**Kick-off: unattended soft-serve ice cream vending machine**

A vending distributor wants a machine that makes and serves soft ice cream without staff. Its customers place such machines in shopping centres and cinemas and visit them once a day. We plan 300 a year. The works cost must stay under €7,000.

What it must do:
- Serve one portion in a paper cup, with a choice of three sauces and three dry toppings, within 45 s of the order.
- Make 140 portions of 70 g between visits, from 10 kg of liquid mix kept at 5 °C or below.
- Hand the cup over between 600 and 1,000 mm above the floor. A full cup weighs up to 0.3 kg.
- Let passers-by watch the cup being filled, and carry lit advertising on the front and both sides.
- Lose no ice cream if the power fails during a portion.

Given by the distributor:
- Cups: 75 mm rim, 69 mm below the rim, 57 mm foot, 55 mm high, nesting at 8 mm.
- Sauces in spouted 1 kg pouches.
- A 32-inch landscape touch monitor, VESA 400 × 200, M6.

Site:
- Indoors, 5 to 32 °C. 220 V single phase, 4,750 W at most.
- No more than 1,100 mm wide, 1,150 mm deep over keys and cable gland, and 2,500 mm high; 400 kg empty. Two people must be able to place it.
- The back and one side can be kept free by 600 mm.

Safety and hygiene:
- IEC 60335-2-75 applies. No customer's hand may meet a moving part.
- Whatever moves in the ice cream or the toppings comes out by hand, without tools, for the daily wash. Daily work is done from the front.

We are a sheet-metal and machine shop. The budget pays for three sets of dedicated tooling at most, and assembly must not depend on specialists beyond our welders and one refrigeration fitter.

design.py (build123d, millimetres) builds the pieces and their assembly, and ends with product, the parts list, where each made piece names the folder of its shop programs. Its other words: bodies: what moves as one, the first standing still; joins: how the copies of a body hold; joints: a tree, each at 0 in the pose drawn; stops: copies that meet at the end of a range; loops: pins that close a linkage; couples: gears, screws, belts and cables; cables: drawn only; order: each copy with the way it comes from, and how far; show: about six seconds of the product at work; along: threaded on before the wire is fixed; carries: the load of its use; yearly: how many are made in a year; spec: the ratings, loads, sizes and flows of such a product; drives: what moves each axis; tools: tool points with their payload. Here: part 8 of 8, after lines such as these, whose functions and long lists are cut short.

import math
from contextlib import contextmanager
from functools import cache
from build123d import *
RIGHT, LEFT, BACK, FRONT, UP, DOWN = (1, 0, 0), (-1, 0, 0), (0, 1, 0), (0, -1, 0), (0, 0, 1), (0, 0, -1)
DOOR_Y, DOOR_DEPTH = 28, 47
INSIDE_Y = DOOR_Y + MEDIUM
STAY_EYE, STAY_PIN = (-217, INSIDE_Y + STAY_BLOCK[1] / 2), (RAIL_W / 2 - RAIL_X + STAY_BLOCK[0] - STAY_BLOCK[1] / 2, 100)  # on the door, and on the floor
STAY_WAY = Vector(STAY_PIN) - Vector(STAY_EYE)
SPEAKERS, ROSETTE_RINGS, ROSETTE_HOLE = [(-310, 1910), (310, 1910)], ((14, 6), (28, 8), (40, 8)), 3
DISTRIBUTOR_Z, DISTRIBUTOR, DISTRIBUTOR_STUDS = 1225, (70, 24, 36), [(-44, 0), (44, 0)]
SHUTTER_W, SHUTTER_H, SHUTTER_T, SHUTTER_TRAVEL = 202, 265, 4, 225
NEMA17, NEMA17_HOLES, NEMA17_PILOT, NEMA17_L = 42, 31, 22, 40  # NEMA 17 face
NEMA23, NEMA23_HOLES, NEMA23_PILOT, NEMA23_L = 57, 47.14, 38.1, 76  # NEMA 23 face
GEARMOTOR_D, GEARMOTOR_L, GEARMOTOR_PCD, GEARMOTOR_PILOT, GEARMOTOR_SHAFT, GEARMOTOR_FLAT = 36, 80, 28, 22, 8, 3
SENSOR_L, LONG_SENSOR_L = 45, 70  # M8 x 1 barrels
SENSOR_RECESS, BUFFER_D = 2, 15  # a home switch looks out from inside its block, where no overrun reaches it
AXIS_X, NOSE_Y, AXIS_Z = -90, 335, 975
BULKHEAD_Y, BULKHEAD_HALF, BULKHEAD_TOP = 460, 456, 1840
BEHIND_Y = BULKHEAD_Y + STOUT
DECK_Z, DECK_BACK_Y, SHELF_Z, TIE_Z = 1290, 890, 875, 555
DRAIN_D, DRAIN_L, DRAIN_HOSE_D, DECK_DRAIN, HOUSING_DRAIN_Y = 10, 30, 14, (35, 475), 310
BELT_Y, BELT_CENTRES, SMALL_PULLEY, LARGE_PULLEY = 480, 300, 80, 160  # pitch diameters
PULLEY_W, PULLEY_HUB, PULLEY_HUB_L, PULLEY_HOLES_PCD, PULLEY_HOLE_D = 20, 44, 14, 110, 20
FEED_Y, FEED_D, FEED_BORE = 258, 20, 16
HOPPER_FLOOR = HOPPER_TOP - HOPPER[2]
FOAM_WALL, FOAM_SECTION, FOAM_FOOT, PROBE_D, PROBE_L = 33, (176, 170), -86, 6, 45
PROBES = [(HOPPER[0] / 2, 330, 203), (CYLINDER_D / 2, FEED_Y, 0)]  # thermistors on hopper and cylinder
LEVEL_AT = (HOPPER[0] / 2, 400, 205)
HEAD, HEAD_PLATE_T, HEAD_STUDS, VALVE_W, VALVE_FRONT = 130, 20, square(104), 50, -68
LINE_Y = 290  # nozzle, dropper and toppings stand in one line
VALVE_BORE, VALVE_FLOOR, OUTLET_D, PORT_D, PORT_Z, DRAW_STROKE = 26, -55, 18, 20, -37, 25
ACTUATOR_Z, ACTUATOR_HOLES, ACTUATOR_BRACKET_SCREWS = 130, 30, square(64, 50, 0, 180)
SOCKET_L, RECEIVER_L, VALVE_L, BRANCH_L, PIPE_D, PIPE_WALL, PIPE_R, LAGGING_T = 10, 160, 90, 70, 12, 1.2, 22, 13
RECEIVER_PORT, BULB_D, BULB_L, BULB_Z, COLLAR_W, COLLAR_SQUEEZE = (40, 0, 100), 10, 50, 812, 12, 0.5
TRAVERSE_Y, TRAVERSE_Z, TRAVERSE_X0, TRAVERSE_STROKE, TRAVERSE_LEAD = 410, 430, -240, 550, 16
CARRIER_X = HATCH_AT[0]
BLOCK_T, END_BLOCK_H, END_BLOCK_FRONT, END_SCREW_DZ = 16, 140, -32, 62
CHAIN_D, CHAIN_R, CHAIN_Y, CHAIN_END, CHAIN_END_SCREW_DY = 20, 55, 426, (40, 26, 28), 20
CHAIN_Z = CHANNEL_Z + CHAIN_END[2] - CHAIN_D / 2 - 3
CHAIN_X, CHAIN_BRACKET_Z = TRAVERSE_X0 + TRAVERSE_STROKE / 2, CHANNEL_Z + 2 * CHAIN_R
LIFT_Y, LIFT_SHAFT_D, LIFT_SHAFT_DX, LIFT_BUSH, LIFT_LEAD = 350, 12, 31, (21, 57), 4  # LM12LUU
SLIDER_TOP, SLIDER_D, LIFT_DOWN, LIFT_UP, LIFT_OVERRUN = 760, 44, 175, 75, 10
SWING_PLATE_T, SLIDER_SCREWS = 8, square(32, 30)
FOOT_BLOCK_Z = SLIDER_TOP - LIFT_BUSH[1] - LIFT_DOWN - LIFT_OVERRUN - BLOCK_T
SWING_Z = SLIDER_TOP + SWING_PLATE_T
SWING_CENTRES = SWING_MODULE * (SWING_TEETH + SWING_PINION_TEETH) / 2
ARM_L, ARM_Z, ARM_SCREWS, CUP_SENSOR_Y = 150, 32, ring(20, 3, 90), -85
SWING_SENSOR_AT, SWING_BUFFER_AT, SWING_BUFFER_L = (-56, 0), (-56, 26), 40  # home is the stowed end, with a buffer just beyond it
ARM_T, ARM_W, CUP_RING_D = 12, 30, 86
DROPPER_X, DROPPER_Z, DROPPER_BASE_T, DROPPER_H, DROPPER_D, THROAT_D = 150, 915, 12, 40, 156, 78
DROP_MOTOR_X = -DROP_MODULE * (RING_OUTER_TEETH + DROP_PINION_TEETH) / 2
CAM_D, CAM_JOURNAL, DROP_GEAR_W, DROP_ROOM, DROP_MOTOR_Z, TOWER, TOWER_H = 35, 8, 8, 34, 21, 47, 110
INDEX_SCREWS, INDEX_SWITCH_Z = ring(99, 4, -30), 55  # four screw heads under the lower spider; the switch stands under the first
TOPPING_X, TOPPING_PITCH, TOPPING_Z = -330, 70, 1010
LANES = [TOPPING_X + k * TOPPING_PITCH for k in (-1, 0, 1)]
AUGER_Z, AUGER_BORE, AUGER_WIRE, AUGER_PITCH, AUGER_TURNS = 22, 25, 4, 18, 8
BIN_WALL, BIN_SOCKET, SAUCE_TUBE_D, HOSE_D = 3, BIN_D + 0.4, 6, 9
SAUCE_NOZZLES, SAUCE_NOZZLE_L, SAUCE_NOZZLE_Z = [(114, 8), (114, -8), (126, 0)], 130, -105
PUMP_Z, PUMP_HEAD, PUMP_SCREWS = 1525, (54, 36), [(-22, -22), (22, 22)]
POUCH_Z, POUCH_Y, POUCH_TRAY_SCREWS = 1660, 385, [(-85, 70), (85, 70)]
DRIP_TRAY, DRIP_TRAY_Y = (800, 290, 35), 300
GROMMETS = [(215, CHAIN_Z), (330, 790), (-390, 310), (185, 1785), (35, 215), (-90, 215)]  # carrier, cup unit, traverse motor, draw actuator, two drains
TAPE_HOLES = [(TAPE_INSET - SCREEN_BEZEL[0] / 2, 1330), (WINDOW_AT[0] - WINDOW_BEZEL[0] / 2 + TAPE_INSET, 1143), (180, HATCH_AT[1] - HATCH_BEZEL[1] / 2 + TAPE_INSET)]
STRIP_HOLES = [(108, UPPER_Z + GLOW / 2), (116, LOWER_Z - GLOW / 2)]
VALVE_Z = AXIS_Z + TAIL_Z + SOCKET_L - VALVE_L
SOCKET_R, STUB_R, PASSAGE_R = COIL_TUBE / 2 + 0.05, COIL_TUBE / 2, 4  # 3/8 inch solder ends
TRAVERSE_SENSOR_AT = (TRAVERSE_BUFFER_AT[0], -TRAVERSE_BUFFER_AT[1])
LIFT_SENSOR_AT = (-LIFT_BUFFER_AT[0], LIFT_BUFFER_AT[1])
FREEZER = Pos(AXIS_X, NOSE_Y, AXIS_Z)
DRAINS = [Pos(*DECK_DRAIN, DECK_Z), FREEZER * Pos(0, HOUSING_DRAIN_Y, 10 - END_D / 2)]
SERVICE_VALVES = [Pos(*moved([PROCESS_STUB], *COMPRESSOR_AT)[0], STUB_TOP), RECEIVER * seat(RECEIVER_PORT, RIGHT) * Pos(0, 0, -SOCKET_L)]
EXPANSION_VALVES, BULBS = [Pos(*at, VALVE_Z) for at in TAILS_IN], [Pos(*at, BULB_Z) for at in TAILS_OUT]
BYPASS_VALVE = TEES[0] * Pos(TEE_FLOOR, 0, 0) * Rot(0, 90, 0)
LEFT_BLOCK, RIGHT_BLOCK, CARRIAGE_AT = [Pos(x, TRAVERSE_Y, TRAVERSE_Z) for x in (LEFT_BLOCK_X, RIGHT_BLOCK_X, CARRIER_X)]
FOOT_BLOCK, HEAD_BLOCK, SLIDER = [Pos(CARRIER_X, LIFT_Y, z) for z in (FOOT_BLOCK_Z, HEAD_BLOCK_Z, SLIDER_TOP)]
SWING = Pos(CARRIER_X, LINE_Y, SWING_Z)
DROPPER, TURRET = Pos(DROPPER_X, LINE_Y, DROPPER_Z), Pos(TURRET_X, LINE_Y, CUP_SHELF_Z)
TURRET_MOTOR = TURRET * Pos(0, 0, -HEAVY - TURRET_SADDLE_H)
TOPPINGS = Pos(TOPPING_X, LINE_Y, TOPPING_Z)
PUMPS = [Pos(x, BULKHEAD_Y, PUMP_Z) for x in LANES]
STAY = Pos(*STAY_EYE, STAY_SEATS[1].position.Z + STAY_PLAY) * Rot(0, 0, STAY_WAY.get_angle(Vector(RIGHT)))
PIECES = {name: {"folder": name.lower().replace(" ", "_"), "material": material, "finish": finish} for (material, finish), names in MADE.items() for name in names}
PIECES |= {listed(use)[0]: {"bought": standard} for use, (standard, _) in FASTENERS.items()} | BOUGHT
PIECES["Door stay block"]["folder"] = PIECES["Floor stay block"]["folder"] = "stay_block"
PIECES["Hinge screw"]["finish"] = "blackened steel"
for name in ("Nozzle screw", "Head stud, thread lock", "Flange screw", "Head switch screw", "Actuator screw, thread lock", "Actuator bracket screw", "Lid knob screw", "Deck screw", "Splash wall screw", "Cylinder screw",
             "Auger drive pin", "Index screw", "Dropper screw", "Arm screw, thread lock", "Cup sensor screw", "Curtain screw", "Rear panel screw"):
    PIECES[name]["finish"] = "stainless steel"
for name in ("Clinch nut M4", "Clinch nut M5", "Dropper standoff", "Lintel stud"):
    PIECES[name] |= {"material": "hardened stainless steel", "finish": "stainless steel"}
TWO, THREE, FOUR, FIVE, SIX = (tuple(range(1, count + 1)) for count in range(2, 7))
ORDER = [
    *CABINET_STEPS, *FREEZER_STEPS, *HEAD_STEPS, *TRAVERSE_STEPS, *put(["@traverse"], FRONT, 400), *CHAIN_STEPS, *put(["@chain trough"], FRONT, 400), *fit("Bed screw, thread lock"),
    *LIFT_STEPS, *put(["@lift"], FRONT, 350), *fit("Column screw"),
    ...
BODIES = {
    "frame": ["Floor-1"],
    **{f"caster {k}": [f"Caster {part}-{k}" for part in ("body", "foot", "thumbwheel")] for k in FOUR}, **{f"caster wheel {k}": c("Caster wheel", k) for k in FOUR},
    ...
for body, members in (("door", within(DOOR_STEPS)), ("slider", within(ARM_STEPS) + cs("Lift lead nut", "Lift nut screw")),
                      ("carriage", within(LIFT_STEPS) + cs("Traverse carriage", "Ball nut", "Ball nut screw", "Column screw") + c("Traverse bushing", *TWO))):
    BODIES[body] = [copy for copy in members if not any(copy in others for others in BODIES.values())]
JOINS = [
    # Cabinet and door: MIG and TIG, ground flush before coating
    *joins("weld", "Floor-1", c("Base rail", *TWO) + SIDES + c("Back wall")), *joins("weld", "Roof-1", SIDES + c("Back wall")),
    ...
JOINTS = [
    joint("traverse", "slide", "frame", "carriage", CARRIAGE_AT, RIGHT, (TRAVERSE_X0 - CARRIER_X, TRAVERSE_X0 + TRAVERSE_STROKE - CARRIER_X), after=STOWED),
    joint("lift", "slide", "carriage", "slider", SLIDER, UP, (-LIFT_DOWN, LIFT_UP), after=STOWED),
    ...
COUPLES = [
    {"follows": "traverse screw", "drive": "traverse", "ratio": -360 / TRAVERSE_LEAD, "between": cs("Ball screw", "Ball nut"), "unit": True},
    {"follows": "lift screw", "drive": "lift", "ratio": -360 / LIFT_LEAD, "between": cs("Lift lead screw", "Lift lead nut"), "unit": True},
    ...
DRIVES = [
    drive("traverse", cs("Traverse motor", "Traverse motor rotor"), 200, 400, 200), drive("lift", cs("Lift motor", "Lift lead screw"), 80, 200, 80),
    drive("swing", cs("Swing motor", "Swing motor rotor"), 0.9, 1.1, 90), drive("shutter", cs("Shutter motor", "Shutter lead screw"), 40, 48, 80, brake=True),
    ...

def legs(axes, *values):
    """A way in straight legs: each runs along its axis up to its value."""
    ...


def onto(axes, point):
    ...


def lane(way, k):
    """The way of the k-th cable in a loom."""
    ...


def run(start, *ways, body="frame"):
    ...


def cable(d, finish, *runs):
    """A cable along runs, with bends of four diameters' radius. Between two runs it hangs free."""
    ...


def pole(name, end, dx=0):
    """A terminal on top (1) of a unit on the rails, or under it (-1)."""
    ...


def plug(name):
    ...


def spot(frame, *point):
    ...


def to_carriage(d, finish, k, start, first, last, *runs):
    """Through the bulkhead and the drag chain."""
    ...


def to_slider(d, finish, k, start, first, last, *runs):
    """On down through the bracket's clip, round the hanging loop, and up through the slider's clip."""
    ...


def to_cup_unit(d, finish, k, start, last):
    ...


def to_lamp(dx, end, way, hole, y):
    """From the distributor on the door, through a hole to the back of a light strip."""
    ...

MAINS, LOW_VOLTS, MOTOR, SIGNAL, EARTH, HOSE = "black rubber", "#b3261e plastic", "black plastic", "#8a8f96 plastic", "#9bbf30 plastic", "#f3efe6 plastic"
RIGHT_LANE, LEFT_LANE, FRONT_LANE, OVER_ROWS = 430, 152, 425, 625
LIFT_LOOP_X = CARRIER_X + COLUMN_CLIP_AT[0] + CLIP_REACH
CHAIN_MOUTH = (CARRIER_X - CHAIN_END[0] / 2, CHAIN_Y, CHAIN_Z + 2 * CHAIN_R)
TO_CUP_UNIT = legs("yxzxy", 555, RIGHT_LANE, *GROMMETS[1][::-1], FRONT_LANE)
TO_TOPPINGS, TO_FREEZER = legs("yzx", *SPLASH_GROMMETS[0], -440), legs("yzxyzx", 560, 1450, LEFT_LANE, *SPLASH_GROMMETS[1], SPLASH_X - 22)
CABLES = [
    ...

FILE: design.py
    *[cable(3, SIGNAL, run((math.copysign(88, x), INSIDE_Y + 22, z), legs("x", x - math.copysign(20, x)), body="door")) for x, z in SPEAKERS],
    to_lamp(-10, 1, legs("z", DISTRIBUTOR_Z + 32), TAPE_HOLES[0], -1), to_lamp(-25, -1, legs("z", DISTRIBUTOR_Z - 45), TAPE_HOLES[1], -1),
    to_lamp(5, -1, legs("zxz", DISTRIBUTOR_Z - 50, 100, TAPE_HOLES[2][1] - 30), TAPE_HOLES[2], -1),
    *[to_lamp(15 + 10 * k, -1, legs("z", DISTRIBUTOR_Z - 44 + 6 * k), hole, DOOR_Y) for k, hole in enumerate(STRIP_HOLES)],
    # Carrier
    cable(4, MOTOR, run(pole("Traverse driver", -1, 5), legs("z", 1232), lane(TO_CUP_UNIT[:2], 5), legs("zyxyz", GROMMETS[2][1], 520, GROMMETS[2][0], TRAVERSE_Y, TRAVERSE_Z - NEMA23 / 2))),
    to_cup_unit(3, SIGNAL, 1, plug("Traverse home"), legs("x", RIGHT_LANE + 18) + onto("zyx", spot(RIGHT_BLOCK, SENSOR_RECESS + SENSOR_L, *TRAVERSE_SENSOR_AT))),
    # The drag chain, of radius 55, carries the five leads that follow; its links are drawn as a sleeve
    cable(CHAIN_D, MOTOR, run((CHAIN_X, CHAIN_Y, CHAIN_Z), legs("x", CHAIN_X - CHAIN_END[0] / 2)), run(CHAIN_MOUTH, legs("x", CARRIER_X), body="carriage")),
    to_carriage(4, MOTOR, 0, pole("Lift driver", -1, 5), legs("z", 1240), legs("x", LIFT_LOOP_X + 22) + onto("yzx", spot(FOOT_BLOCK, NEMA17 / 2, 0, -20))),
    to_carriage(3, SIGNAL, 2, plug("Lift home"), [],
                legs("xyz", LIFT_LOOP_X + 17, LIFT_Y + LIFT_SENSOR_AT[1], FOOT_BLOCK_Z - 55) + onto("xz", spot(FOOT_BLOCK, *LIFT_SENSOR_AT, BLOCK_T - SENSOR_RECESS - SENSOR_L))),
    to_slider(4, MOTOR, 1, pole("Swing driver", -1, 5), legs("z", 1248), onto("xyz", spot(SWING, SWING_CENTRES, 0, -SWING_PLATE_T - NEMA17_L))),
    to_slider(3, SIGNAL, 4, plug("Swing home"), [], onto("yxz", spot(SWING, *SWING_SENSOR_AT, ARM_Z - 2 - SENSOR_L))),
    to_slider(3, SIGNAL, 3, plug("Cup sensor"), [], legs("xz", CARRIER_X, SLIDER_TOP - 65), run(spot(SWING, 0, CUP_SENSOR_Y + 30, -55), onto("yz", spot(SWING, 0, CUP_SENSOR_Y, ARM_Z - 11)), body="arm")),
    # Cups
    to_cup_unit(4, MOTOR, 0, plug("Turret"), legs("x", 365) + onto("zyx", spot(TURRET_MOTOR, 77, 0, -13.5))),
    to_cup_unit(3, SIGNAL, 3, plug("Turret index"), legs("xz", 378, DROPPER_Z - 18) + onto("yxz", spot(TURRET, *INDEX_SCREWS[0], INDEX_SWITCH_Z - LONG_SENSOR_L))),
    to_cup_unit(4, MOTOR, 2, plug("Dropper"), legs("xzyz", DROPPER_X + DROP_MOTOR_X, DROPPER_Z + 145, LINE_Y, DROPPER_Z + DROP_MOTOR_Z + GEARMOTOR_L)),
    # Freezer
    cable(4, MOTOR, run(plug("Draw actuator"), legs("yz", 535, 1450), onto("xyz", pole("Draw relay", 1, -4)))),
    cable(4, MOTOR, run(pole("Draw relay", 1, 4), legs("zyzxzyxzxyz", 1410, 540, 1740, GROMMETS[3][0] + 3, GROMMETS[3][1] - 3, 440, 140, DECK_Z - 15, AXIS_X, LINE_Y, AXIS_Z + ACTUATOR_Z + 132))),
    *[cable(3, SIGNAL, run(plug(name), lane(TO_FREEZER, k), onto("zyx", spot(FREEZER, x + PROBE_L, y, z))))
      for k, (name, (x, y, z)) in enumerate(zip(["Hopper thermistor", "Cylinder thermistor", "Level"], [*PROBES, LEVEL_AT]))],
    cable(3, SIGNAL, run(plug("Beater pulse"), lane(TO_FREEZER, 3), legs("zy", AXIS_Z, NOSE_Y + 395), onto("xy", spot(FREEZER, PULLEY_HOLES_PCD / 2, BELT_Y - PULLEY_W / 2 - 2 - SENSOR_L, 0)))),
    cable(4, MOTOR, run(plug("Cylinder valve"), legs("yz", OVER_ROWS - 10, 1060), onto("xyz", pole("Beater contactor", 1, 19)))),
    *[cable(4, MOTOR, run(start, first, legs("yxzx", 565 + 5 * k, RIGHT_LANE + 8, VALVE_Z + 5 * k, 55), onto("yxz", spot(valve, 0, -27, VALVE_L / 2 - 15))))
      for k, (start, first, valve) in enumerate(zip([pole("Beater contactor", -1, -14), plug("Hopper valve")], [legs("z", 845), []], EXPANSION_VALVES))],
    cable(4, MOTOR, run(spot(EXPANSION_VALVES[1], 15, -27, VALVE_L / 2), onto("xz", spot(BYPASS_VALVE, 15, -27, VALVE_L / 2)))),
    # Capillaries from the bypass valve to the compressor's suction side and from the expansion valves to their bulbs, and drain hoses to the drip tray
    cable(2, "copper", run(spot(BYPASS_VALVE, 17, 24, VALVE_L / 2), legs("z", 640), onto("yzx", spot(SERVICE_VALVES[0], -6, 0, 16)))),
    *[cable(2, "copper", run(spot(valve, 0, 24, VALVE_L / 2 + 17), legs("zy", BULB_Z - 24 + 4 * k, 556), onto("xyz", spot(bulb, 0, STUB_R + BULB_D / 2, 0))))
      for k, (valve, bulb) in enumerate(zip(EXPANSION_VALVES, BULBS))],
    cable(DRAIN_HOSE_D, HOSE, run(spot(DRAINS[0], 0, 0, -DRAIN_L), legs("zyzy", 420, 570, GROMMETS[4][1], DRIP_TRAY_Y + 110))),
    cable(DRAIN_HOSE_D, HOSE, run(spot(DRAINS[1], 0, 0, -DRAIN_L), legs("zyzyzy", 815, DECK_DRAIN[1], 420, 570, GROMMETS[5][1], DRIP_TRAY_Y + 110))),
    # Toppings and sauces
    *[cable(4, MOTOR, run(plug(f"Auger {k + 1}"), lane(TO_TOPPINGS, k), legs("zxy", TOPPING_Z + AUGER_Z, x, BEHIND_Y + GEARMOTOR_L))) for k, x in enumerate(LANES)],
    *[cable(4, MOTOR, run(plug(f"Pump {k + 1}"), lane(TO_TOPPINGS[:2], k + 3), legs("xzy", x, PUMP_Z, BULKHEAD_Y + 62))) for k, x in enumerate(LANES)],
    *[cable(HOSE_D, HOSE, run((x, POUCH_Y, POUCH_Z - 18), legs("z", POUCH_Z - 55), onto("yz", spot(pump, 0, -PUMP_HEAD[1] / 2, PUMP_HEAD[0] / 2 + 10)))) for x, pump in zip(LANES, PUMPS)],
    *[cable(HOSE_D, HOSE, run(spot(pump, 0, -PUMP_HEAD[1] / 2, -PUMP_HEAD[0] / 2 - 10), legs("z", TOPPING_Z + 90 + 20 * k), onto("xyz", spot(TOPPINGS, *nozzle, SAUCE_NOZZLE_Z + SAUCE_NOZZLE_L))))
      for k, (pump, nozzle) in enumerate(zip(PUMPS, SAUCE_NOZZLES))],
]


def under(x):
    """The traverse that brings the stowed cup under x."""
    return x + ARM_L - CARRIER_X


SHOW = [
    {"move": {"shutter": SHUTTER_TRAVEL, "turret": 90}, "seconds": 0.5},
    {"move": {"swing": -90}, "seconds": 0.4},
    {"move": {"traverse": under(DROPPER_X), "lift": 20}, "seconds": 0.3},
    {"move": {"cup release": -360}, "seconds": 0.4},
    {"move": {"traverse": under(AXIS_X), "lift": 70, "beater": 360, "fan": 720}, "seconds": 0.7},
    {"move": {"draw": DRAW_STROKE, "beater": 540, "fan": 1080}, "seconds": 0.3},
    {"move": {"lift": 10, "beater": 1080, "fan": 2160}, "seconds": 0.8},
    {"move": {"draw": 0}, "seconds": 0.3},
    {"move": {"traverse": under(TOPPING_X + SAUCE_NOZZLES[0][0]), "lift": -20}, "seconds": 0.4},
    {"move": {f"pump {k}": 360 for k in THREE}, "seconds": 0.3},
    {"move": {"traverse": under(TOPPING_X)}, "seconds": 0.3},
    {"move": {f"auger {k}": 360 for k in THREE}, "seconds": 0.3},
    {"move": {"traverse": 0, "lift": 0}, "seconds": 0.8},
    {"move": {"swing": 0}, "seconds": 0.4},
    {"move": {"shutter": 0}, "seconds": 0.5},
]

product = {
    "name": "Automatic ice cream vending machine",
    "yearly": 300,
    "pieces": PIECES,
    "bodies": BODIES,
    "joins": JOINS,
    "joints": JOINTS,
    "loops": [{"between": ["stay", "frame"], "type": "slot", "at": [*STAY_PIN, STAY.position.Z], "axis": list(UP), "along": list(STAY_WAY.normalized())}],
    "stops": [{"joint": "door", "at": 90, "between": ["Door stay-1", "Stay screw, thread lock-2"]}],
    "couples": COUPLES,
    "drives": DRIVES,
    "tools": [{"on": "Cup arm-1", "at": [CARRIER_X, LINE_Y - ARM_L, SWING_Z + ARM_Z + ARM_T], "payload_kg": 0.3}],
    "cables": CABLES,
    "order": ORDER,
    "show": SHOW,
    "carries": [{"on": ["Hopper-1"], "newtons": 140}],
    "spec": {"size": [960, None, 2250], "grams": 320000, "volts": 220, "watts": 4750, "loads": [{"joint": "beater", "newton_metres": 52}],
             "flows": [{"of": "ice cream", "bar": 0.5, "in": [AXIS_X, NOSE_Y + FEED_Y, AXIS_Z + HOPPER_FLOOR - 40], "out": [AXIS_X, LINE_Y, AXIS_Z - HEAD / 2 + 3],
                        "open": {"draw": DRAW_STROKE}, "shut": {"draw": 0}, "bore": 8}]},
}
